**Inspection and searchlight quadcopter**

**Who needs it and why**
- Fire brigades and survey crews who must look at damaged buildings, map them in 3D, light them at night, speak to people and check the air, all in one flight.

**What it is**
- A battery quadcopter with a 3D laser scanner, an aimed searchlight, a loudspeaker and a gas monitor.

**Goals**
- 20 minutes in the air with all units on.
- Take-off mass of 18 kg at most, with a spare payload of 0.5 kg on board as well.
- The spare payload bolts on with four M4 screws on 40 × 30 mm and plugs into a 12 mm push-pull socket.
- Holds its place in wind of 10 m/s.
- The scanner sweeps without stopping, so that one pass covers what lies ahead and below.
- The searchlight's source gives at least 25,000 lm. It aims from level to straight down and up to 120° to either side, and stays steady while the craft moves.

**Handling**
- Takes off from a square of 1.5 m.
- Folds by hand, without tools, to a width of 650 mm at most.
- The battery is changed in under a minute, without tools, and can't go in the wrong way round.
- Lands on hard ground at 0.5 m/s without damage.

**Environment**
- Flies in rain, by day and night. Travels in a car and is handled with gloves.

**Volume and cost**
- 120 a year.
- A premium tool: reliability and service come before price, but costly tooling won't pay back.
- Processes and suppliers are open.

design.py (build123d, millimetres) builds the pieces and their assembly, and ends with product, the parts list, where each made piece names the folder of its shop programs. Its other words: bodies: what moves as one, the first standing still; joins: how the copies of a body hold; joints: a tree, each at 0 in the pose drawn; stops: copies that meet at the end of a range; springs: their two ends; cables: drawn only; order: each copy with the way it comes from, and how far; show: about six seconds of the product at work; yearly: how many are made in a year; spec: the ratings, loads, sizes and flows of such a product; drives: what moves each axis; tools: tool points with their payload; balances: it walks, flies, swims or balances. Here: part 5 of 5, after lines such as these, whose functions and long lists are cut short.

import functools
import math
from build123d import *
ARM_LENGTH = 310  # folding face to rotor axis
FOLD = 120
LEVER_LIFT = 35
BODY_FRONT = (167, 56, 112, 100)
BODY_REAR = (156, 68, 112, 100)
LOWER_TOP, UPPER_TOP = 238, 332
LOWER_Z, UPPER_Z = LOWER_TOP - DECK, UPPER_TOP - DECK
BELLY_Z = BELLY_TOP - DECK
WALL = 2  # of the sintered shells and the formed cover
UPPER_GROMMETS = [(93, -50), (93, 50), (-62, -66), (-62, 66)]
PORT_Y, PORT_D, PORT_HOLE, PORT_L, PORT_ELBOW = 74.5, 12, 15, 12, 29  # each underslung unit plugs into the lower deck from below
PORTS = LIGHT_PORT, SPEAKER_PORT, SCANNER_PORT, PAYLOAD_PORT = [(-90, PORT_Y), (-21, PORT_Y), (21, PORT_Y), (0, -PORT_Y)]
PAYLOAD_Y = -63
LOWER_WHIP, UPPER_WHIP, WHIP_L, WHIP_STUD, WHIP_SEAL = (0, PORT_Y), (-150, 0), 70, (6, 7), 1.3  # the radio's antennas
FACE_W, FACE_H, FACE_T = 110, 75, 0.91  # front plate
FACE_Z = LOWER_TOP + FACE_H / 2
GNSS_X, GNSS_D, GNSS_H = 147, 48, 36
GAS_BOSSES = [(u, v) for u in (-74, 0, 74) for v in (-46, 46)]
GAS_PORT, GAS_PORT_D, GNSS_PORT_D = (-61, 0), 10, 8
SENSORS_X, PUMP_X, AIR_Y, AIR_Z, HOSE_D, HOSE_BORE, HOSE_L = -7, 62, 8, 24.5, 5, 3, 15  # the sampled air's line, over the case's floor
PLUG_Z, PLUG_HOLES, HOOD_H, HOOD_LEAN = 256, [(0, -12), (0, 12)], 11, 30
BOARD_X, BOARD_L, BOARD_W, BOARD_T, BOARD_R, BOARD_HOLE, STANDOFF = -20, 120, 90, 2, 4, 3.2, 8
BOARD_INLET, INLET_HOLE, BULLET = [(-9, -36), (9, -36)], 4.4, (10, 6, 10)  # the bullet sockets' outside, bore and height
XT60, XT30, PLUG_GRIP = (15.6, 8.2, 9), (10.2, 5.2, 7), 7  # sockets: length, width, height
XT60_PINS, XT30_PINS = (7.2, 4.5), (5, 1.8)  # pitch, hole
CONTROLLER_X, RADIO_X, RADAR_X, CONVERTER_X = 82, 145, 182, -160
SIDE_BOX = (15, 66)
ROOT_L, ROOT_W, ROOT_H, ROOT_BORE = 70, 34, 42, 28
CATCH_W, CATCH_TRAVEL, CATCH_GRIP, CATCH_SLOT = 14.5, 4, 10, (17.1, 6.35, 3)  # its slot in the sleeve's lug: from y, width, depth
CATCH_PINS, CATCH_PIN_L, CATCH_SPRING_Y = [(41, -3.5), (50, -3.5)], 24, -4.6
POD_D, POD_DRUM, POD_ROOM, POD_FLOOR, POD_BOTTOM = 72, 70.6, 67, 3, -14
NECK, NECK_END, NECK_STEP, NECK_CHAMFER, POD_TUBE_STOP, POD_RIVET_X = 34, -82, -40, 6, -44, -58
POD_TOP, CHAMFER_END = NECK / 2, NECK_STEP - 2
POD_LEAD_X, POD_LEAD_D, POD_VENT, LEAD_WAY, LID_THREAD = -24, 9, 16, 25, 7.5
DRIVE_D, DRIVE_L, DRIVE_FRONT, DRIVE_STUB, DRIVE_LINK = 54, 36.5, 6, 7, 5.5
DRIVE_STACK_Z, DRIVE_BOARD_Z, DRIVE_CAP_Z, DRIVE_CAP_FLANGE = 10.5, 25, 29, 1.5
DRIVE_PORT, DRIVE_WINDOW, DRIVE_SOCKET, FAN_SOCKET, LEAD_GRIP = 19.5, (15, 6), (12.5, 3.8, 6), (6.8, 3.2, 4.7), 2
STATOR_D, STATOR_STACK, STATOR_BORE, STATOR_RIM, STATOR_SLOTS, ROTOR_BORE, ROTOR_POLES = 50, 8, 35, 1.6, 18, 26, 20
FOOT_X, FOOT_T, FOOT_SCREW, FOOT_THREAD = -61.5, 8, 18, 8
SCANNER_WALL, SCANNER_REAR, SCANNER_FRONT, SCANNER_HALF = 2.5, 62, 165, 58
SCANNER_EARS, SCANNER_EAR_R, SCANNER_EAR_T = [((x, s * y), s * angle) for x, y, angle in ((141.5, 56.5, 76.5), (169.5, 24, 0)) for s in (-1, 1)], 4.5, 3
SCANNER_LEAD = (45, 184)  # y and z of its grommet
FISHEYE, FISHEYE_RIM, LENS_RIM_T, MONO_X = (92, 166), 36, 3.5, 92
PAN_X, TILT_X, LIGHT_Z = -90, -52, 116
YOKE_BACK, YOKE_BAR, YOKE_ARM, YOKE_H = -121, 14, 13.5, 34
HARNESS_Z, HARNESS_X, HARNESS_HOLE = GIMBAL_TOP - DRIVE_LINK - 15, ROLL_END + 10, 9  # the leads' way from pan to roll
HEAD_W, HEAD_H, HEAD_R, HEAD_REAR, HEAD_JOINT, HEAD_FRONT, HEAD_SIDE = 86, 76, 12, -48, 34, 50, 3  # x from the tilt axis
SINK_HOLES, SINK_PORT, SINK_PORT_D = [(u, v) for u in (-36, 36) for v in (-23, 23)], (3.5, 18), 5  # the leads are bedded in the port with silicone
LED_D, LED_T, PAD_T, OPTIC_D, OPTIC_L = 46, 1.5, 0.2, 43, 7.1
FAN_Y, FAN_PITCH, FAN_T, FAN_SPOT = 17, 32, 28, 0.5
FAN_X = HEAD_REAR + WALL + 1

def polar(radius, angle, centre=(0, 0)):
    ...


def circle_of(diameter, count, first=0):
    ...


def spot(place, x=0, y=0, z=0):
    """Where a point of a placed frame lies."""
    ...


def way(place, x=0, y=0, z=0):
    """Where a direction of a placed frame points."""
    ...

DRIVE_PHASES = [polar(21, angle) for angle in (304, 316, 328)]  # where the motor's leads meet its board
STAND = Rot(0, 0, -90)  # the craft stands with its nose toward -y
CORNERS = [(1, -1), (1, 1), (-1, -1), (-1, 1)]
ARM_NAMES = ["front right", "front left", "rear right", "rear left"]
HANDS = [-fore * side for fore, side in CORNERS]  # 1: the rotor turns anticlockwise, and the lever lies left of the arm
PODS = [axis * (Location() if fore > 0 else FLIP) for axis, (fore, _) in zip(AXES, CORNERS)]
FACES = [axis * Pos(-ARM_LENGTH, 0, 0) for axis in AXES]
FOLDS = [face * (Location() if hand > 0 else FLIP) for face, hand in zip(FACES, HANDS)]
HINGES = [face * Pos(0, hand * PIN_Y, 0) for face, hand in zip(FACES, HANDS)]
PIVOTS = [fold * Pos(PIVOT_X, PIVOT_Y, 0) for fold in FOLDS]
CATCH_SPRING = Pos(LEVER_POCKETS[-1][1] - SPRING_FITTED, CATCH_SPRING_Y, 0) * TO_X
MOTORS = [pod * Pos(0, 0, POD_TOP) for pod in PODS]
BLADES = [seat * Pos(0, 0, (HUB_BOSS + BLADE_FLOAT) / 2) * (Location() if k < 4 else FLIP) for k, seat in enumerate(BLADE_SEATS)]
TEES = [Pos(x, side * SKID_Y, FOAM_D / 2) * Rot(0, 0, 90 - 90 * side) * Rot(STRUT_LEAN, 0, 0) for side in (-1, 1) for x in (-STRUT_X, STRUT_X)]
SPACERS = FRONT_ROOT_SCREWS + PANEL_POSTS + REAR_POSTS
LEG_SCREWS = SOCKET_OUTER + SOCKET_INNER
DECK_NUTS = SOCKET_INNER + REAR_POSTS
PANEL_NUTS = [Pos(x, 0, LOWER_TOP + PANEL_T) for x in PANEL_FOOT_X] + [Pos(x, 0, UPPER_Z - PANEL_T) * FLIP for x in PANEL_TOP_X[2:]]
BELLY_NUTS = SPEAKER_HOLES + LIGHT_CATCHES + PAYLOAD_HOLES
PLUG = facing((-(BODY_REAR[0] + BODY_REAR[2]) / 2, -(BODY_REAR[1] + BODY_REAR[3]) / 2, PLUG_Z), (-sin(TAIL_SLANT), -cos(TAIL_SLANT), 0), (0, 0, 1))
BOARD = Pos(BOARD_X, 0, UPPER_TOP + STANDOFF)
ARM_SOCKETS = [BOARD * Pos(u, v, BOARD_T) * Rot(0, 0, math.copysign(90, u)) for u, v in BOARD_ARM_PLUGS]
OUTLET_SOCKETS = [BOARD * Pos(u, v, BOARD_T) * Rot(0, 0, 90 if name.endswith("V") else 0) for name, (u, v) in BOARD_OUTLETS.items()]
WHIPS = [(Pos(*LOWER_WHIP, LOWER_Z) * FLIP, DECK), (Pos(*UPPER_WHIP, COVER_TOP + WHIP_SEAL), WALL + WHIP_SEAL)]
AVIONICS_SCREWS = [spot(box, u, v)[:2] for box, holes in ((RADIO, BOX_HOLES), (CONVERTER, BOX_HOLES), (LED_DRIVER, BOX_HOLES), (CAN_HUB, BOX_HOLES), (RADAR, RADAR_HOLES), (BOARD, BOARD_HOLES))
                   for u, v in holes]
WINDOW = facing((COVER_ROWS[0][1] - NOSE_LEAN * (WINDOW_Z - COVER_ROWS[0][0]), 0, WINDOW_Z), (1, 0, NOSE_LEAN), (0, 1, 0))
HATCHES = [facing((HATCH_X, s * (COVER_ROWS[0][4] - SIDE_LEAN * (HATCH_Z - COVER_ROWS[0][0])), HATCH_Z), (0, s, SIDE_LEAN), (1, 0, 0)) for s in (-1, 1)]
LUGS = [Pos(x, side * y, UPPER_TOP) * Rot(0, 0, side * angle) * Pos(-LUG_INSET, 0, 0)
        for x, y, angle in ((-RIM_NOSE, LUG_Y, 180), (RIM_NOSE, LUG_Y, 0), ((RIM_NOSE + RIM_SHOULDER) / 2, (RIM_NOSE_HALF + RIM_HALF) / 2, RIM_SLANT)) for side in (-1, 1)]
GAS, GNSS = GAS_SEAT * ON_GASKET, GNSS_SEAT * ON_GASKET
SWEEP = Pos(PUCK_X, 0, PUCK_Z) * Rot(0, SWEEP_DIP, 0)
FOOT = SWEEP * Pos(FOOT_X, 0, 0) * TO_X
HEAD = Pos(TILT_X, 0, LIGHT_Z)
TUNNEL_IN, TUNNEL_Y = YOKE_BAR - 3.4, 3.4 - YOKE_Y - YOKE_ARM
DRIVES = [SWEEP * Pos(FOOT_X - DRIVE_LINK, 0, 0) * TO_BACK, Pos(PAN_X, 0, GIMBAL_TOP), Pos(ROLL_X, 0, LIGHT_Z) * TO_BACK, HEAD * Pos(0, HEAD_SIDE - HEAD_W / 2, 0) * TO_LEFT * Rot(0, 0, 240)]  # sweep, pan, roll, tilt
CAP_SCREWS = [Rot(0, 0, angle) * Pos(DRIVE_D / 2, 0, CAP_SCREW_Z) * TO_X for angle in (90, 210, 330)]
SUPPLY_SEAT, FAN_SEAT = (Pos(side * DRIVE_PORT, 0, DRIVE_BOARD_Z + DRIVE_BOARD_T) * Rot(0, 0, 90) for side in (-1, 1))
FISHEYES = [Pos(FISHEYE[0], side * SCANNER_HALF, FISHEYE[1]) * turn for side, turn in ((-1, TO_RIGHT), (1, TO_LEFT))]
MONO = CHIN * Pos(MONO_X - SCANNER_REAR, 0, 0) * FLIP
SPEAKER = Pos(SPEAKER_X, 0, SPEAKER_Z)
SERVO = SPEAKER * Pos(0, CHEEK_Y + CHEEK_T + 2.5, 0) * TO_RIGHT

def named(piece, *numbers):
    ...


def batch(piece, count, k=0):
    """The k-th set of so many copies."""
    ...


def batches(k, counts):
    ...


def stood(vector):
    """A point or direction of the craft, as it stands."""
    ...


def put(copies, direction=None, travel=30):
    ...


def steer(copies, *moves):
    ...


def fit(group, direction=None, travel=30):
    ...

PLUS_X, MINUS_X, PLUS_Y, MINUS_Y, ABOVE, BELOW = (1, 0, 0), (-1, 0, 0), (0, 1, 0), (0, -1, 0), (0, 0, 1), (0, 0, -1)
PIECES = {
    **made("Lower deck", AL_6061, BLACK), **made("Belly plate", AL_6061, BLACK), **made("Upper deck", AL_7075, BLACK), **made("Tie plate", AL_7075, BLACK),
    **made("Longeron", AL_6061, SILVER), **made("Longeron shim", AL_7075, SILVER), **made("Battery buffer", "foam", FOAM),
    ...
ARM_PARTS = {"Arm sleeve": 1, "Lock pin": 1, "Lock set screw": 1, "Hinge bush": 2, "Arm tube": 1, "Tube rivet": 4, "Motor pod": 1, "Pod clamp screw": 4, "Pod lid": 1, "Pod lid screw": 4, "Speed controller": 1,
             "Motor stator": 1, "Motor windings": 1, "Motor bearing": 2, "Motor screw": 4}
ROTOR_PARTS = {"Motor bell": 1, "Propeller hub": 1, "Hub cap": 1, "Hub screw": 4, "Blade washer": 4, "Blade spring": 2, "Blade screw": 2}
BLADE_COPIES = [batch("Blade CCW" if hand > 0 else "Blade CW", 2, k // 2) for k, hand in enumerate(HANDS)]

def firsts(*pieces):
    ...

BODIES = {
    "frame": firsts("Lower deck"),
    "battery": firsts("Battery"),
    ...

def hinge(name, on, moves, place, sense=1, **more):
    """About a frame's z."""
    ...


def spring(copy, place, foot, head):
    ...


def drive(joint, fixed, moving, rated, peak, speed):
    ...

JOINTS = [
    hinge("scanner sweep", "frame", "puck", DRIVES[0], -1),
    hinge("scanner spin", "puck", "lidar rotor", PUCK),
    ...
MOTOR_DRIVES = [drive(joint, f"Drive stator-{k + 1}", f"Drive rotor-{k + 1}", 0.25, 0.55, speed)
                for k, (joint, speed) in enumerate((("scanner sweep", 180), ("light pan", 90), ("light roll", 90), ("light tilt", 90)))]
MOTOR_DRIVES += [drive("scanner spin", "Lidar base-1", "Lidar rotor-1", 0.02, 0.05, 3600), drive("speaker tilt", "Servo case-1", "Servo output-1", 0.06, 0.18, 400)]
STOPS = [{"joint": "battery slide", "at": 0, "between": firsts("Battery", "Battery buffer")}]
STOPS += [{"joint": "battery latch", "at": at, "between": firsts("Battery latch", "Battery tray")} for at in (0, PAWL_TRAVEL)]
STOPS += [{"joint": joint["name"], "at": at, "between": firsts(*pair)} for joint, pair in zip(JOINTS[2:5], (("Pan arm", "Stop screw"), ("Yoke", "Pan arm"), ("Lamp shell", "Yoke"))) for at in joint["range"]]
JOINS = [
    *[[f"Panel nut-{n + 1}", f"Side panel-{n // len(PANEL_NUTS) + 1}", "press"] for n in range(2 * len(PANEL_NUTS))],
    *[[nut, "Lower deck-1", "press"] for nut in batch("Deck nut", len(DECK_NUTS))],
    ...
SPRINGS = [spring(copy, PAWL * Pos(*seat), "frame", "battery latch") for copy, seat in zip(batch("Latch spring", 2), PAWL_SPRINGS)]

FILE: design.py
for k, (arm, hand) in enumerate(zip(ARM_NAMES, HANDS)):
    n = k + 1
    blade_folds = {f"{arm} blade {j + 1} fold": 90 * CORNERS[k][1] * (2 * j - 1) for j in range(2)}
    guides, rivets, catch_pins = batch("Lead guide", 3, k), batch("Tube rivet", 4, k), batch("Catch pin", 2, k)
    freed = {f"{arm} catch": CATCH_TRAVEL}
    BODIES |= {f"{arm} arm": batches(k, ARM_PARTS) + guides[2:], f"{arm} lever": batches(k, {"Lock lever": 1, "Catch pin": 2, "Catch spring": 1}),
               f"{arm} catch": named("Lever catch", n), f"{arm} propeller": batches(k, ROTOR_PARTS)}
    JOINTS += [
        hinge(f"{arm} lock", "frame", f"{arm} lever", PIVOTS[k], range=[0, LEVER_LIFT], after=freed, holds_by=[f"Lever catch-{n}", f"Arm sleeve-{n}"]),
        {"name": f"{arm} catch", "type": "slide", "on": f"{arm} lever", "moves": f"{arm} catch", "at": spot(STAND * PIVOTS[k], *CATCH_PINS[0]), "axis": way(STAND * PIVOTS[k], 1), "range": [0, CATCH_TRAVEL]},
        hinge(f"{arm} fold", "frame", f"{arm} arm", HINGES[k], -hand, range=[0, FOLD], after={**freed, f"{arm} lock": LEVER_LIFT, **blade_folds}, holds_by=[f"Ear bush-{n}", f"Arm sleeve-{n}"]),
        hinge(f"{arm} rotor", f"{arm} arm", f"{arm} propeller", Pos(*MOTORS[k].position), hand),
    ]
    MOTOR_DRIVES.append(drive(f"{arm} rotor", f"Motor stator-{n}", f"Motor bell-{n}", 1.5, 2.9, 4700 * 6))
    STOPS += [{"joint": f"{arm} fold", "at": at, "between": [f"Arm sleeve-{n}", f"Arm root-{n}"]} for at in (0, FOLD)]
    STOPS += [{"joint": f"{arm} lock", "at": 0, "between": [f"Lock lever-{n}", f"Lock pin-{n}"]}, {"joint": f"{arm} lock", "at": LEVER_LIFT, "between": [f"Lock lever-{n}", f"Arm root-{n}"]}]
    STOPS += [{"joint": f"{arm} catch", "at": at, "between": [f"Lever catch-{n}", catch_pins[0]]} for at in (0, CATCH_TRAVEL)]
    SPRINGS.append(spring(f"Catch spring-{n}", PIVOTS[k] * CATCH_SPRING, f"{arm} catch", f"{arm} lever"))
    for j, (joint, copy) in enumerate(zip(blade_folds, BLADE_COPIES[k])):
        BODIES[f"{arm} blade {j + 1}"] = [copy]
        JOINTS.append(hinge(joint, f"{arm} propeller", f"{arm} blade {j + 1}", Pos(*BLADES[2 * k + j].position), range=[-90, 90], holds_by=[f"Blade washer-{4 * k + 2 * j + 1}", copy]))
        STOPS += [{"joint": joint, "at": at, "between": [copy, f"Propeller hub-{n}"]} for at in (-90, 90)]
    JOINS += [[f"{a}-{n}", f"{b}-{n}", how] for a, b, how in (
        ("Arm tube", "Arm sleeve", "glue"), ("Arm tube", "Motor pod", "clamp"), ("Ear bush", "Arm root", "press"), ("Lever pin", "Arm root", "press"),
        ("Speed controller", "Pod lid", "glue"), ("Tee insert", "Skid tee", "press"), ("Strut", "Strut socket", "clamp"), ("Strut", "Skid tee", "clamp"),
        ("Drive stator", "Drive housing", "glue"), ("Drive rotor", "Drive shaft", "glue"), ("Encoder magnet", "Drive shaft", "glue"), ("Drive board", "Drive housing", "glue"),
        ("Drive socket", "Drive board", "solder"), ("Fan socket", "Drive board", "solder"), ("Drive plug", "Drive socket", "press"))]
    JOINS += [*[[copy, f"{seat}-{n}", "glue"] for copy, seat in zip(guides, ("Arm root", "Arm root", "Arm sleeve"))], *[[copy, f"Arm tube-{n}", "stake"] for copy in rivets],
              *[[copy, f"Lock lever-{n}", "press"] for copy in catch_pins], *[[copy, f"Arm root-{n}", "press"] for copy in batch("Root dowel", 2, k)]]
    JOINS += [[f"Skid-{k // 2 + 1}", f"Skid tee-{n}", "glue"], *[[bush, f"Arm sleeve-{n}", "press"] for bush in batch("Hinge bush", 2, k)],
              *[[copy, f"Drive shaft-{n}", "press"] for copy in batch("Bearing inner ring", 2, k)], [f"Bearing outer ring-{2 * n - 1}", f"Drive housing-{n}", "press"]]


def arm_steps(k):
    """Builds one whole arm aside, from its root to its blades."""
    arm, n = ARM_NAMES[k], k + 1
    out, side, up, down = way(FOLDS[k], 1), way(FOLDS[k], 0, 1), way(PODS[k], z=1), way(PODS[k], z=-1)
    back, washers, guides, rivets = way(FOLDS[k], -1), batch("Blade washer", 4, k), batch("Lead guide", 3, k), batch("Tube rivet", 4, k)
    return [
        {"group": f"{arm} lid", "steps": [put(named("Pod lid", n)), put(named("Speed controller", n), up)]},
        {"group": f"{arm} propeller", "steps": [
            put(named("Propeller hub", n)), put(batch("Blade spring", 2, k), up), put(washers[::2], up), put(BLADE_COPIES[k], up), put(washers[1::2], up),
            put(named("Hub cap", n), up), put(batch("Blade screw", 2, k), up)]},
        {"group": f"{arm} pod", "steps": [
            put(named("Motor pod", n)), put(batches(k, {"Motor stator": 1, "Motor windings": 1, "Motor bearing": 2, "Motor bell": 1}), up), put(batch("Motor screw", 4, k), down, 45),
            fit(f"{arm} lid", down), put(batch("Pod lid screw", 4, k), down), fit(f"{arm} propeller", up), put(batch("Hub screw", 4, k), up)]},
        {"group": f"{arm} boom", "steps": [
            put(named("Arm sleeve", n)), put(named("Lock pin", n), ABOVE, 40), put(named("Lock set screw", n), back), put(named("Hinge bush", 2 * n - 1), ABOVE), put(named("Hinge bush", 2 * n), BELOW),
            put(named("Arm tube", n), out, 55), put(guides[2:], back), fit(f"{arm} pod", out, 50), put(rivets[::2], ABOVE), put(rivets[1::2], BELOW), put(batch("Pod clamp screw", 4, k), up)]},
        {"group": f"{arm} catch", "steps": [put(named("Lever catch", n)), steer(named("Catch spring", n), Vector(out) * 10, Vector(side) * 20)]},
        {"group": f"{arm} arm", "steps": [
            put(named("Arm root", n)), put(guides[:1], back), put(guides[1:2], out), steer(named("Ear bush", n), (0, 0, 10), Vector(out) * 30),
            fit(f"{arm} boom", out), put(named("Hinge shim", n), way(FOLDS[k], 0, -1)), put(named("Hinge pin", n), ABOVE, 60),
            *[put([copy], BELOW) for copy in batch("Hinge spring", 2, k) + named("Hinge nut", n)],
            steer([f"@{arm} catch"], Vector(out) * CATCH_TRAVEL, Vector(side) * 25), steer(named("Lock lever", n), Vector(out) * 0.28, Vector(side) * 45),
            put(named("Lever pin", n) + batch("Catch pin", 2, k), ABOVE, 40), *([put(batch("Root dowel", 2, k), BELOW)] if k > 1 else [])]},
    ]

def drive_steps(k):
    n, rear = k + 1, way(DRIVES[k], z=1)
    bearings = [[f"Bearing outer ring-{j}", f"Bearing inner ring-{j}"] for j in (2 * n - 1, 2 * n)]
    return [
        {"group": f"shaft {n}", "steps": [put(named("Drive shaft", n)), put(named("Drive rotor", n), rear), put(named("Encoder magnet", n), rear)] + ([put(named("Shaft liner", k), rear, 45)] if k else [])},
        {"group": f"board {n}", "steps": [put(named("Drive board", n)), put(batches(k, {"Drive socket": 1, "Fan socket": 1}), rear)]},
        {"group": f"drive {n}", "steps": [
            put(named("Drive housing", n)), put(bearings[0], rear, 40), put(batches(k, {"Drive stator": 1, "Drive windings": 1}), rear, 35), fit(f"shaft {n}", rear, 50),
            fit(f"board {n}", rear), put(bearings[1], rear), put(named("Bearing spring", n), rear), put(named("Drive cap", n), rear),
            *[put([copy], way(DRIVES[k] * screw, z=1), 10) for copy, screw in zip(batch("Drive cap screw", 3, k), CAP_SCREWS)]]},
    ]


def leg_steps(k):
    """One skid with its two struts."""
    pair = (2 * k + 1, 2 * k + 2)
    tee = TEES[2 * k]
    along, lengthwise = way(tee, z=1), way(tee, 1)
    groups = []
    for n in pair:
        groups.append({"group": f"strut {n}", "steps": [
            put(named("Skid tee", n)), put(named("Tee insert", n), way(tee, -1), 15), put(named("Strut", n), along, 50), put(named("Tee screw", n), lengthwise, 20),
            put(named("Strut socket", n), along, 40), put(named("Socket screw", n), lengthwise)]})
    return groups + [{"group": f"leg {k + 1}", "steps": [
        put(named("Skid", k + 1)), fit(f"strut {pair[0]}", MINUS_X, 180), fit(f"strut {pair[1]}", PLUS_X, 180),
        put(named("Foam sleeve", pair[0]), MINUS_X, 110), put(named("Foam sleeve", pair[1]), PLUS_X, 110)]}]


SWEEP_OUT = way(SWEEP, 1)
ORDER = [
    *[step for k in range(4) for step in arm_steps(k) + drive_steps(k)],
    *leg_steps(0), *leg_steps(1),
    {"group": "puck", "steps": [put("Puck disc"), put(firsts("Lidar base", "Lidar window", "Lidar lid", "Lidar rotor"), PLUS_Y), put(batch("Disc screw", 4), MINUS_Y)]},
    {"group": "sweep drive", "steps": [fit("drive 1"), put(firsts("Slip ring case", "Slip ring rotor"), way(SWEEP, -1))]},
    {"group": "scanner plate", "steps": [put("Scanner plate"), put(batch("Scanner nut", len(SCANNER_EARS)), ABOVE)]},
    {"group": "scanner", "steps": [
        put("Scanner shell"), put("Tracking camera", way(MONO, z=1)), *[put(batch(piece, count, k), side) for k, side in enumerate((MINUS_Y, PLUS_Y)) for piece, count in (("Fisheye camera", 1), ("Fisheye screw", 4))],
        steer(["@sweep drive"], Vector(SWEEP_OUT) * -6, (0, 0, 110)), put(batch("Housing screw", 3), SWEEP_OUT), put("Drive plug", way(SWEEP, -1), 10),
        put("Scanner computer", ABOVE, 70), put(batch("Computer screw", 2) + named("Small grommet"), MINUS_X),
        fit("scanner plate", ABOVE), put(batch("Scanner screw", 2), ABOVE), put(batch("Scanner ear screw", len(SCANNER_EARS)), BELOW),
        put("Puck foot", SWEEP_OUT), put(batch("Shaft screw", 3), SWEEP_OUT), fit("puck", SWEEP_OUT), put(named("Disc screw", 5, 6), MINUS_Y)]},
    {"group": "light source", "steps": [put("Heat sink"), *[put(piece, PLUS_X) for piece in ("Vapour chamber", "Thermal pad", "LED module", "Collimator")]]},
    {"group": "optics", "steps": [
        put("Lamp bezel"), *[put(piece, MINUS_X) for piece in ("Cover glass", "Glass seal", "Optic ring")], fit("light source", MINUS_X), put(batch("Heat sink screw", 4), MINUS_X, 55)]},
    {"group": "lamp", "steps": [
        put("Lamp shell"), put("Idle insert", PLUS_Y), steer(["@drive 4"], (0, 8, 0), (70, 0, 0)), put(batch("Housing screw", 3, 3), MINUS_Y), put(named("Drive plug", 4) + named("Fan plug"), PLUS_Y, 12),
        put("Fan", PLUS_X, 90), put(batch("Fan screw", 2), MINUS_X, 40), put(batch("Fan nut", 2), PLUS_X, 80), fit("optics", PLUS_X, 70), put(batch("Bezel screw", 4), PLUS_X)]},
    # the leads are threaded from the lamp toward the frame with their crimped contacts bare, and these then click into the elbow plug
    {"group": "searchlight", "steps": [
        put("Gimbal plate"), put("Stop screw", BELOW), put("Stop nut", ABOVE), fit("drive 2", ABOVE), put(batch("Housing screw", 3, 1), BELOW), put(named("Drive plug", 2), ABOVE),
        put("Pan arm", BELOW), put("Pressure ring", BELOW), put(batch("Shaft screw", 3, 1), BELOW),
        fit("drive 3", MINUS_X), put(batch("Housing screw", 3, 2), PLUS_X), put("Yoke", PLUS_X), put(named("Pressure ring", 2), PLUS_X), put(batch("Shaft screw", 3, 2), PLUS_X),
        steer(["@lamp"], (0, 2, 0), (80, 0, 0)), put(named("Pressure ring", 3), MINUS_Y), put(batch("Shaft screw", 3, 3), MINUS_Y), put("Idle bush", PLUS_Y), put("Idle screw", PLUS_Y),
        put("Yoke plug", MINUS_Y), put(named("Drive plug", 3), MINUS_X), put("Roll cover", MINUS_X, 50), put(batch("Roll cover screw", 3), MINUS_X, 60)]},
    {"group": "speaker pod", "steps": [put("Speaker pod"), put("Speaker insert", MINUS_Y), put("Speaker driver", BELOW), put("Speaker grille", BELOW)]},
    {"group": "belly", "steps": [
        put("Belly plate"), put(batch("Belly nut", len(BELLY_NUTS)), ABOVE), put("Speaker bracket", BELOW), put(batch("Speaker bracket screw", 2), BELOW, 60),
        fit("speaker pod", BELOW, 40), put("Speaker pivot", MINUS_Y), put(firsts("Servo case", "Servo output"), PLUS_Y), put(batch("Servo screw", 2), PLUS_Y),
        put(batches(0, {"Scanner standoff": 4, "Front damper": 2, "Rear damper": 2}), BELOW), put(batches(0, {"Scanner mount screw": 4, "Damper screw": 4}), ABOVE)]},
    *[{"group": f"panel {k + 1}", "steps": [put(named("Side panel", k + 1)), put(nuts[:5], ABOVE, 10), put(nuts[5:], BELOW, 10)]} for k in range(2) for nuts in [batch("Panel nut", len(PANEL_NUTS), k)]],
    {"group": "face", "steps": [put("Camera housing"), put("Pilot camera", MINUS_X), put("Front plate", MINUS_X), put(batch("Camera screw", 2), MINUS_X)]},
    {"group": "power board", "steps": [put("Power board"), put(batch("Main socket", 2) + batch("Arm socket", 4) + batch("Outlet socket", 4), ABOVE)]},
    {"group": "top", "steps": [
        put("Upper deck"), put(batch("Large grommet", 4), ABOVE), put(batch("Standoff", 4) + firsts("Radio", "Payload converter", "LED driver", "CAN hub", "Radar", "Damping pad"), ABOVE),
        put(batch("Avionics screw", len(AVIONICS_SCREWS)), BELOW), put("Flight controller", ABOVE), fit("power board", ABOVE), put(batch("Board screw", 4), ABOVE),
        fit("panel 1", BELOW), fit("panel 2", BELOW), put(batch("Deck screw", 4), ABOVE),
        put(batch("Longeron shim", 2), BELOW), steer(named("Longeron", 1), (0, 0, -10), (0, 30, 0)), steer(named("Longeron", 2), (0, 0, -10), (0, -30, 0)), put(batch("Longeron screw", 4), ABOVE),
        fit("rear right arm", ABOVE, 60), fit("rear left arm", ABOVE, 60), put(batch("Short root screw", 2) + batch("Long root screw", 6), BELOW),
        put(named("Tie plate", 2), ABOVE), put(batch("Tie screw", 8, 1), ABOVE), put(batch("Root seal", 2), ABOVE, 50)]},
    {"group": "tray", "steps": [put("Battery tray"), put("Battery buffer", MINUS_X)]},
    {"group": "gas line", "steps": [put("Gas sensors"), put("Gas hose", PLUS_X, 10), put("Gas pump", PLUS_X, 10)]},
    {"group": "gas monitor", "steps": [
        put("Gas monitor case"), steer(["@gas line"], (0, 0, 15), (-2, 0, 0), (0, 0, 40)), put(named("Gas hose", 2), PLUS_X),
        put(named("Monitor gasket", 2), ABOVE), put("Gas monitor lid", ABOVE), put(batch("Gas lid screw", len(GAS_BOSSES)), ABOVE)]},
    {"group": "radar window", "steps": [put("Window frame"), put("Radar window", way(WINDOW, z=1))]},
    {"group": "cover", "steps": [
        put("Cover"), fit("radar window", way(WINDOW, z=-1), 20), put(batch("Cover lug", len(LUGS)), BELOW), put(batch("Cover insert", len(LUGS)), BELOW),
        *[put(batch("Screw strip", 2, k), way(hatch, z=-1), 20) for k, hatch in enumerate(HATCHES)],
        put(named("Antenna gasket") + named("Monitor gasket"), ABOVE), put(batch("Antenna washer", 2), ABOVE), put("Satellite antenna", ABOVE), fit("gas monitor", ABOVE),
        put(batch("Antenna screw", 2) + batch("Gas case screw", len(GAS_BOSSES)), BELOW, 80), put("Antenna seal", ABOVE), put(named("Radio antenna", 2), ABOVE), put(named("Antenna nut", 2), BELOW, 80),
        *[put(copies, way(hatch, z=1)) for k, hatch in enumerate(HATCHES) for copies in (named("Panel gasket", k + 1), named("Service panel", k + 1), batch("Service panel screw", 4, k))]]},

    put("Lower deck"), put(batch("Deck nut", len(DECK_NUTS)), ABOVE), put(batch("Port socket", len(PORTS)) + named("Radio antenna"), BELOW), put(batch("Port nut", len(PORTS)) + named("Antenna nut"), ABOVE),
    fit("tray", ABOVE), put(firsts("Nose shell", "Tail shell"), ABOVE), put(batch("Lower shell screw", 12), BELOW), fit("face", PLUS_X), put(batch("Front plate screw", 4), PLUS_X),
    put("Power socket", way(PLUG, z=1)), put(batch("Power socket screw", 2), way(PLUG, z=1)),
    fit("front right arm", way(FACES[0], 1), 90), fit("front left arm", way(FACES[1], 1), 90), put(batch("Root dowel", 4), BELOW), put(batch("Belly spacer", 8), BELOW),
    put(named("Tie plate", 1), ABOVE, 60), put(batch("Tie screw", 8), ABOVE, 60),
    # the leads from below are handed up through the grommets, by way of the battery's doorway, and plugged in before the cover goes on
    fit("top", ABOVE, 110), put(batch("Upper shell screw", 8), ABOVE), put(batch("Belly spacer", 8, 1), BELOW), put(batch("Main plug", 2) + batch("Arm plug", 4) + batch("Outlet plug", 4), ABOVE),
    fit("belly", BELOW, 60), put(batch("Belly screw", len(SPACERS)), BELOW), fit("leg 1", MINUS_Y, 50), fit("leg 2", PLUS_Y, 50), put(batch("Leg screw", len(LEG_SCREWS)), BELOW),
    fit("scanner", BELOW), put(batch("Scanner mount screw", 4, 1), BELOW), fit("searchlight", BELOW, 50), put(batch("Damper screw", 4, 1), BELOW),
    put(batch("Safety spacer", 2), BELOW, 36), put(batch("Safety washer", 2), BELOW, 130), put(batch("Safety screw", 2), BELOW, 42), put(batch("Port plug", 3), BELOW, 24),
    fit("cover", ABOVE, 80), put(batch("Cover screw", len(LUGS)), BELOW), put("Battery", MINUS_X, 280),
    put(batch("Latch spring", 2), ABOVE, 20), steer(named("Battery latch"), (-1, 0, 2), (0, 0, 35)), put("Latch screw", PLUS_Y, 45), put("Latch washer", MINUS_Y), put("Latch nut", MINUS_Y),
    put("Power plug", way(PLUG, z=1)),
]


def cable(d, finish, *legs, bend=0):
    """Each leg is a body and the corners that are fast on it; the cable takes each corner in as wide a bend as there is room for."""
    bodies = [body for body, *points in legs for _ in points]
    points = [Vector(stood(point)) for _, *points in legs for point in points]
    runs = [b - a for a, b in zip(points, points[1:])]
    ways = [run.normalized() for run in runs]
    wanted = [0] + [max(3.1 * d, bend) * math.tan(math.radians(a.get_angle(b)) / 2) for a, b in zip(ways, ways[1:])] + [0]
    share = [min(1, (run.length - 0.5) / (a + b + 0.01)) for run, a, b in zip(runs, wanted, wanted[1:])]
    through = [[bodies[0], tuple(points[0]), tuple(ways[0])]]
    for k in range(1, len(runs)):
        back = max(wanted[k] * min(share[k - 1], share[k]), 0.2)
        through += [[bodies[k], tuple(points[k] - ways[k - 1] * back), tuple(ways[k - 1])], [bodies[k], tuple(points[k] + ways[k] * back), tuple(ways[k])]]
    return {"d": d, "finish": finish, "through": through + [[bodies[-1], tuple(points[-1]), tuple(ways[-1])]]}


def along(place, *points):
    return [spot(place, *point) for point in points]


def arch(start, end, top):
    """Straight up from start, across at the height top, and straight down to end."""
    return [start, (start[0], start[1], top), (end[0], end[1], top), end]


def on_hub(column, row):
    return SIDE_BOX[0] + 14 * (column - 1.5), 7.5 * row - SIDE_BOX[1], UPPER_TOP + 12


def on_controller(column, row):
    return CONTROLLER_X + 14 * (column - 1.5), 11 * row, UPPER_TOP + 24


def plugged(k, rise, seat=SUPPLY_SEAT, socket=DRIVE_SOCKET):
    """So far above a plug on a drive's board."""
    return spot(DRIVES[k] * seat, z=socket[2] + LEAD_GRIP + rise)


RED_LEAD, BLACK_LEAD, GREY_LEAD = "red rubber", "black rubber", "grey rubber"
LIGHT_OUTLET, PAYLOAD_OUTLET, RADIO_OUTLET, CONTROLLER_OUTLET = (spot(socket, z=XT30[2] + PLUG_GRIP) for socket in OUTLET_SOCKETS)
COMPUTER_X = SCANNER_REAR + SCANNER_WALL + 4.5
ELBOW_Y, ELBOW_Z = PORT_Y - PORT_D, LOWER_Z - PORT_ELBOW
COIL_X, COIL_PITCH, COIL_TURNS, COIL_CORNER = 62, 48, 3, 12  # an arm's leads are a heat-set coil with 70 mm to give; the fold takes 53, and the coil draws them back


def main_leads(lane, pad, finish):
    """Lane 1 is the plus lead and -1 the minus lead, 8 AWG."""
    x, y = UPPER_GROMMETS[2]
    rear, z = -BODY_REAR[0], PLUG_Z + 6 * lane
    start, lean, turn = spot(PLUG, 6 * lane, 0, HOOD_H), polar(13.2, 90 - HOOD_LEAN, (0, HOOD_H)), spot(PLUG, 6 * lane, 0, -19)
    bend = spot(PLUG, 6 * lane, 41, lean[1])
    return [cable(7, BLACK_LEAD, ("battery", (rear, -44.5, z), (bend[0], -44.5, z)), ("frame", bend, spot(PLUG, 6 * lane, *lean), start)),
            cable(7, finish, ("frame", spot(PLUG, 6 * lane, 0, -8), turn, *arch((x - 3.6 * lane, y - 3, z + 16), spot(BOARD, *pad, BOARD_T + BULLET[2] + PLUG_GRIP), 386 + 4 * lane)))]


def arm_leads(k):
    """Plus, CAN pair and minus to the speed controller, coiled in the tube and bedded in the pod's neck with silicone, and its three phases."""
    (fore, side), face, arm = CORNERS[k], FACES[k], f"{ARM_NAMES[k]} arm"
    leads = []
    for lane, d, finish in ((-1, 4.4, RED_LEAD), (0, 2.5, GREY_LEAD), (1, 4.4, BLACK_LEAD)):
        across = XT60_PINS[0] / 2 * lane
        start = spot(ARM_SOCKETS[k], across, 0, XT60[2] + PLUG_GRIP) if lane else on_controller(3 if fore > 0 else 1, side)
        if fore > 0:
            x, y, _ = Vector(UPPER_GROMMETS[k]) + Vector(way(face, 0, 1)) * across
            middle = [*arch(start, (x, y, LOWER_TOP + 66), 375 + 8 * (not lane)), spot(face, -104, across)]
        else:
            x, y, _ = spot(face, -102, across)
            middle = [start, (start[0], start[1], 376 + 8 * (not lane)), (x, y, 376 + 8 * (not lane)), spot(face, -84, across)]
        coil = [(COIL_X + COIL_PITCH * j / 4, *polar(COIL_CORNER, 90 * (j + 1 - lane))) for j in range(4 * COIL_TURNS + 1)]
        in_tube = along(face, (25, across), *coil, (ARM_LENGTH + NECK_END + 12, across), (ARM_LENGTH - 36, across))
        leads.append(cable(d, finish, ("frame", *middle, spot(face, 4 - ROOT_L, across)), (arm, *in_tube, spot(PODS[k], -18, across * fore, -3)), bend=14))
    for u, v in circle_of(3.6, 3):
        leads.append(cable(2.6, BLACK_LEAD, (arm, *along(PODS[k], (-12 + u, v, POD_BOTTOM + 15), (POD_LEAD_X + u, v, POD_TOP - 7), (POD_LEAD_X + u, v, POD_TOP + 5.5)))))
    return leads


def down_to(start, top, socket, dx, dy):
    """Over to the rear left grommet, and down beside the battery to a socket in the lower deck."""
    x, y = UPPER_GROMMETS[3]
    return [*arch(start, (x + dx, y + dy, UPPER_Z - 14), top), (*socket, LOWER_Z + PORT_L + 14), (*socket, LOWER_Z + PORT_L)]


def over_pan(dx, dy):
    """From the searchlight's plug up through the belly plate, and under the tray's floor to the pan shaft."""
    x, top = PAN_X + dx, LOWER_Z - 2.1 - dy
    return [(x, ELBOW_Y, ELBOW_Z - dy), (x, 40 - dy, ELBOW_Z - dy), (x, 40 - dy, top), (x, dy, top)]


def through_pan(dx, dy):
    """The leads lie side by side in the shaft, and follow the pan arm to the roll cover."""
    return ("frame", *over_pan(dx, dy)), ("pan arm", (PAN_X + dx, dy, HARNESS_Z - dx), (HARNESS_X + dx, dy, HARNESS_Z - dx))


def through_yoke(lane):
    """The leads lie one above the other from the roll shaft to the tilt shaft."""
    back, z = YOKE_BACK + TUNNEL_IN, LIGHT_Z + lane
    return ("pan arm", (HARNESS_X + lane, 0, z)), ("yoke", (back, 0, z), (back, TUNNEL_Y, z), (TILT_X, TUNNEL_Y, z))


# Rails. 44.4 V: battery (30 Ah, 90 A for good, 200 A for seconds), anti-spark plug as isolator, 8 AWG and bullet plugs to the power board, whose clamp holds a surge to 82 V.
#   24 V, 1 A, for radio, radar and pilot's camera alone (0.7 A), and 5 V, 1 A, for flight controller and satellite antenna (0.8 A): 100 V step-down converters on the power board, each behind a 2 A fuse.
#   24 V, 12.5 A, for the mission units (5.3 A rated, 11.1 A with all four drives at their peak): the payload converter behind a 10 A fuse, and the hub with a fuse on each output.
# Rotor motors, 15 A in hover and 50 A peak: one 80 A speed controller each, on 44.4 V by 12 AWG and on the flight controller's CAN by a twisted pair.
#   They run only while the flight controller is armed; the remote cut or a lost CAN signal stops them. Their feeds have no fuse, which would drop the craft if it blew.
# Sweep, pan, roll and tilt motors, 1.1 A and 2.4 A peak (18 V) in the phases, 0.4 A and 1.9 A from the rail: one drive board each, with the absolute encoder chip,
#   on 24 V and CAN by a four-core lead of 24 AWG, each from a 3 A fuse of its own.
# LED array, 36 V 8.3 A by two 18 AWG cores: LED driver on 44.4 V behind a 10 A fuse, switched and dimmed over CAN. Fan (0.46 A) and thermistor plug into the tilt board.
# Lidar and its spin motor: 24 V and Ethernet from the scanner computer, through the slip ring. The computer feeds the three cameras, and has 24 V from the hub.
# Loudspeaker, its servo, gas monitor and payload socket: outputs of the hub. The flight controller feeds the satellite antenna, and the radio feeds radar and pilot's camera. No axis has a brake.
CABLES = [
    *main_leads(1, BOARD_INLET[0], RED_LEAD), *main_leads(-1, BOARD_INLET[1], BLACK_LEAD),
    *[lead for k in range(4) for lead in arm_leads(k)],
    # supply and signals on the upper deck
    cable(4, BLACK_LEAD, ("frame", *arch(LIGHT_OUTLET, (-40, 60, 341), 370), (-20, 60, 341))),
    cable(3.5, BLACK_LEAD, ("frame", *arch(PAYLOAD_OUTLET, (-22, 12, 0), 368)[:3], (-120, 12, 366), (-151, 46, 362), (-151, 46, 338), (-151, 32, 338))),
    cable(4, RED_LEAD, ("frame", (-151, -32, 338), (-151, -46, 338), (-151, -46, 365), (-120, -12, 366), (0, -12, 366), *arch((8, -40, 0), on_hub(3, 1), 366)[1:])),
    cable(3, RED_LEAD, ("frame", *arch(RADIO_OUTLET, (60, -24, 0), 366)[:3], (154, -50, 362), (154, -50, 340), (154, -35, 340))),
    cable(3, RED_LEAD, ("frame", *arch(CONTROLLER_OUTLET, on_controller(0, 1), 370))),
    cable(3, GREY_LEAD, ("frame", *arch(on_controller(0, -1), on_hub(2, 1), 372))),
    cable(3, BLACK_LEAD, ("frame", *arch(on_hub(3, -1), (136, -50, 340), 360), (136, -35, 340))),
    cable(2.5, GREY_LEAD, ("frame", *arch(on_hub(2, -1), (64, 60, 341), 390), (50, 60, 341))),
    cable(2.5, GREY_LEAD, ("frame", *arch(on_controller(3, 1.3), (136, 48, 340), 365), (136, 35, 340))),
    cable(3, BLACK_LEAD, ("frame", (154, 35, 340), *arch((154, 48, 340), (180.6, 12, 386), 395.5))),
    # coaxial leads from the radio to its antennas
    cable(1.8, GREY_LEAD, ("frame", (158, 35, 340), (158, 43, 340), (158, 43, 388), (70, 20, 394), (-100, 8, 386), (*UPPER_WHIP, 385), spot(WHIPS[1][0], z=-WHIP_STUD[1]))),
    cable(1.8, GREY_LEAD, ("frame", (132, 35, 340), *arch((132, 43, 340), (98, 55, 318), 352), (84, 70, 300), (40, 80, 284), (*LOWER_WHIP, 260), (*LOWER_WHIP, LOWER_Z + WHIP_STUD[1]))),
    # sensors, and the spare payload socket
    cable(3, BLACK_LEAD, ("frame", *arch(on_hub(1, -1), (86.5, -48, 316), 356), (80, -72, 294), (*PAYLOAD_PORT, 268), (*PAYLOAD_PORT, LOWER_Z + PORT_L))),
    cable(3, BLACK_LEAD, ("frame", on_controller(2, -1), (89, -11, 372), (GNSS_X, 0, 380), spot(GNSS))),
    cable(3, BLACK_LEAD, ("frame", (145, 35, 340), *arch((145, 50, 340), (97.5, 52, 305), 370), (140, 4, 298), (150, 0, FACE_Z), (BODY_FRONT[0] + FACE_T + 3, 0, FACE_Z))),
    cable(3, BLACK_LEAD, ("frame", on_hub(0, 1), (-6, -58.5, 387), *along(GAS, *arch((*GAS_PORT, -13), (-40, 0, WALL + 28), WALL + 39)))),
    cable(2, BLACK_LEAD, ("frame", *along(GAS, *arch((30, -8, WALL + 28), (PUMP_X, AIR_Y, WALL + 28), WALL + 37)))),
    # scanner
    cable(4, BLACK_LEAD, ("frame", *down_to(on_hub(1, 0.15), 387, SCANNER_PORT, 5, 0.5))),
    cable(4, BLACK_LEAD, ("frame", (SCANNER_PORT[0], ELBOW_Y, ELBOW_Z), (SCANNER_PORT[0], SCANNER_LEAD[0], ELBOW_Z), (52, *SCANNER_LEAD), (96, *SCANNER_LEAD), (96, 18, 190), (COMPUTER_X + 6.5, 18, 190))),
    cable(2.8, GREY_LEAD, ("frame", (COMPUTER_X, -34, 184), (COMPUTER_X, -45, 184), (88, -45, 186), plugged(0, 16), plugged(0, 0))),
    cable(3, BLACK_LEAD, ("frame", (COMPUTER_X + 6.5, 0, 185), *along(DRIVES[0], (0, 0, DRIVE_L + 36), (0, 0, DRIVE_L + 19)))),
    cable(2.4, BLACK_LEAD, ("puck", spot(DRIVES[0], z=DRIVE_L - 10), *along(FOOT, (0, 0, FOOT_T - 0.5), (-24, 0, FOOT_T - 0.5), (-27, 0, FOOT_T + 2)))),
    *[cable(2, BLACK_LEAD, ("frame", (COMPUTER_X + 6.5, side * 28, FISHEYE[1]), (FISHEYE[0], side * 28, FISHEYE[1]), spot(eye, z=-16))) for side, eye in zip((-1, 1), FISHEYES)],
    cable(2, BLACK_LEAD, ("frame", (COMPUTER_X + 6.5, 0, 155), *along(MONO, (0, 0, -22), (0, 0, -10)))),
    *[cable(1.4, RED_LEAD, (body, *along(drive, (u, v, DRIVE_STACK_Z + STATOR_STACK + 4), (u, v, DRIVE_BOARD_Z))))
      for body, drive in zip(("frame", "frame", "pan arm", "lamp"), DRIVES) for u, v in DRIVE_PHASES],
    # searchlight
    cable(4.4, BLACK_LEAD, ("frame", (-20, 72, 341), *down_to((-36, 72, 341), 370, (LIGHT_PORT[0] - 2.3, PORT_Y), -5, 0.5))),
    cable(4.4, GREY_LEAD, ("frame", *down_to(on_hub(0, -1), 393, (LIGHT_PORT[0] + 2.3, PORT_Y), -2.5, 5))),
    *[cable(2, finish, *through_pan(2 * side, 0), *through_yoke(2.4 * side),
            ("lamp", *along(HEAD, (0, SINK_PORT[0], 2.4 * side), *[(x, SINK_PORT[0], SINK_PORT[1] + 1.1 * side) for x in (20, HEAD_JOINT + PAD_T)])), bend=8.7)
      for side, finish in ((1, RED_LEAD), (-1, BLACK_LEAD))],
    cable(2.8, GREY_LEAD, ("frame", (PAN_X - 2.4, ELBOW_Y, ELBOW_Z), *over_pan(-5, 0)[1:3], (PAN_X - DRIVE_PORT, 0, LOWER_Z), plugged(1, 0))),
    cable(2.8, GREY_LEAD, *through_pan(0, -1.4), ("pan arm", (HARNESS_X, -1.4, LIGHT_Z + 22), (HARNESS_X, -DRIVE_PORT, LIGHT_Z), plugged(2, 0))),
    cable(2.8, GREY_LEAD, *through_pan(0, 1.4), *through_yoke(0), ("lamp", spot(HEAD, 0, 4, 0), plugged(3, 9.4), plugged(3, 0))),
    cable(1.6, RED_LEAD, ("lamp", plugged(3, 0, FAN_SEAT, FAN_SOCKET), plugged(3, 9, FAN_SEAT, FAN_SOCKET), spot(HEAD, FAN_X + FAN_T, 4, 18))),
    cable(1.2, GREY_LEAD, ("lamp", plugged(3, 0, FAN_SEAT, FAN_SOCKET), plugged(3, 7, FAN_SEAT, FAN_SOCKET), *along(HEAD, *[(x, SINK_PORT[0] - 1.6, SINK_PORT[1]) for x in (20, HEAD_JOINT + PAD_T)]))),
    # loudspeaker
    cable(3.5, BLACK_LEAD, ("frame", *down_to(on_hub(1, 1), 391, SPEAKER_PORT, 2.5, 5))),
    cable(2.2, BLACK_LEAD, ("frame", (SPEAKER_PORT[0] - 1.2, ELBOW_Y, ELBOW_Z), (SPEAKER_PORT[0] - 1.2, 48, ELBOW_Z), spot(SPEAKER, -18, 48, 20)), ("loudspeaker", *along(SPEAKER, (-18, 0, 21.5), (-18, 0, -1)))),
    cable(2.2, BLACK_LEAD, ("frame", (SPEAKER_PORT[0] + 1.2, ELBOW_Y, ELBOW_Z), (SPEAKER_PORT[0] + 1.2, 52.5, ELBOW_Z), *along(SERVO, (-32, 0, -12), (-16.7, 0, -12)))),
]


def flight(turns, sweep, **more):
    moves = {f"{arm} rotor": 360 * turns for arm in ARM_NAMES} | {"scanner sweep": sweep, "scanner spin": 4 * sweep}
    return {"move": moves | {joint.replace("_", " "): value for joint, value in more.items()}, "seconds": 1.5, "steady": True}


product = {
    "name": "Inspection quadcopter with 3D scanner and searchlight",
    "yearly": 120,
    "pieces": PIECES,
    "bodies": BODIES,
    "joins": JOINS,
    "joints": JOINTS,
    "stops": STOPS,
    "springs": SPRINGS,
    "drives": MOTOR_DRIVES,
    "tools": [{"on": "Belly plate-1", "at": stood((0, PAYLOAD_Y, BELLY_Z)), "payload_kg": 0.5}],  # four M4 nuts and a socket
    "balances": True,
    "cables": CABLES,
    "order": ORDER,
    "show": [
        flight(3, 180, light_tilt=45, speaker_tilt=45),
        {"light": True, "seconds": 0.2},
        flight(8, 360, light_pan=80, light_roll=15, light_tilt=70, speaker_tilt=90),
        flight(13, 540, light_pan=-80, light_roll=-15, light_tilt=30, speaker_tilt=30),
        flight(16, 720, light_pan=0, light_roll=0, light_tilt=0, speaker_tilt=0),
    ],
    "spec": {"grams": 17500, "volts": 44.4, "watts": 2700, "run_hours": 0.33,
             "loads": [{"on": f"Motor pod-{k + 1}", "newtons": 90, "way": ABOVE, "at": spot(STAND * MOTORS[k])} for k in (0, 2)]},  # a rotor's full thrust
}
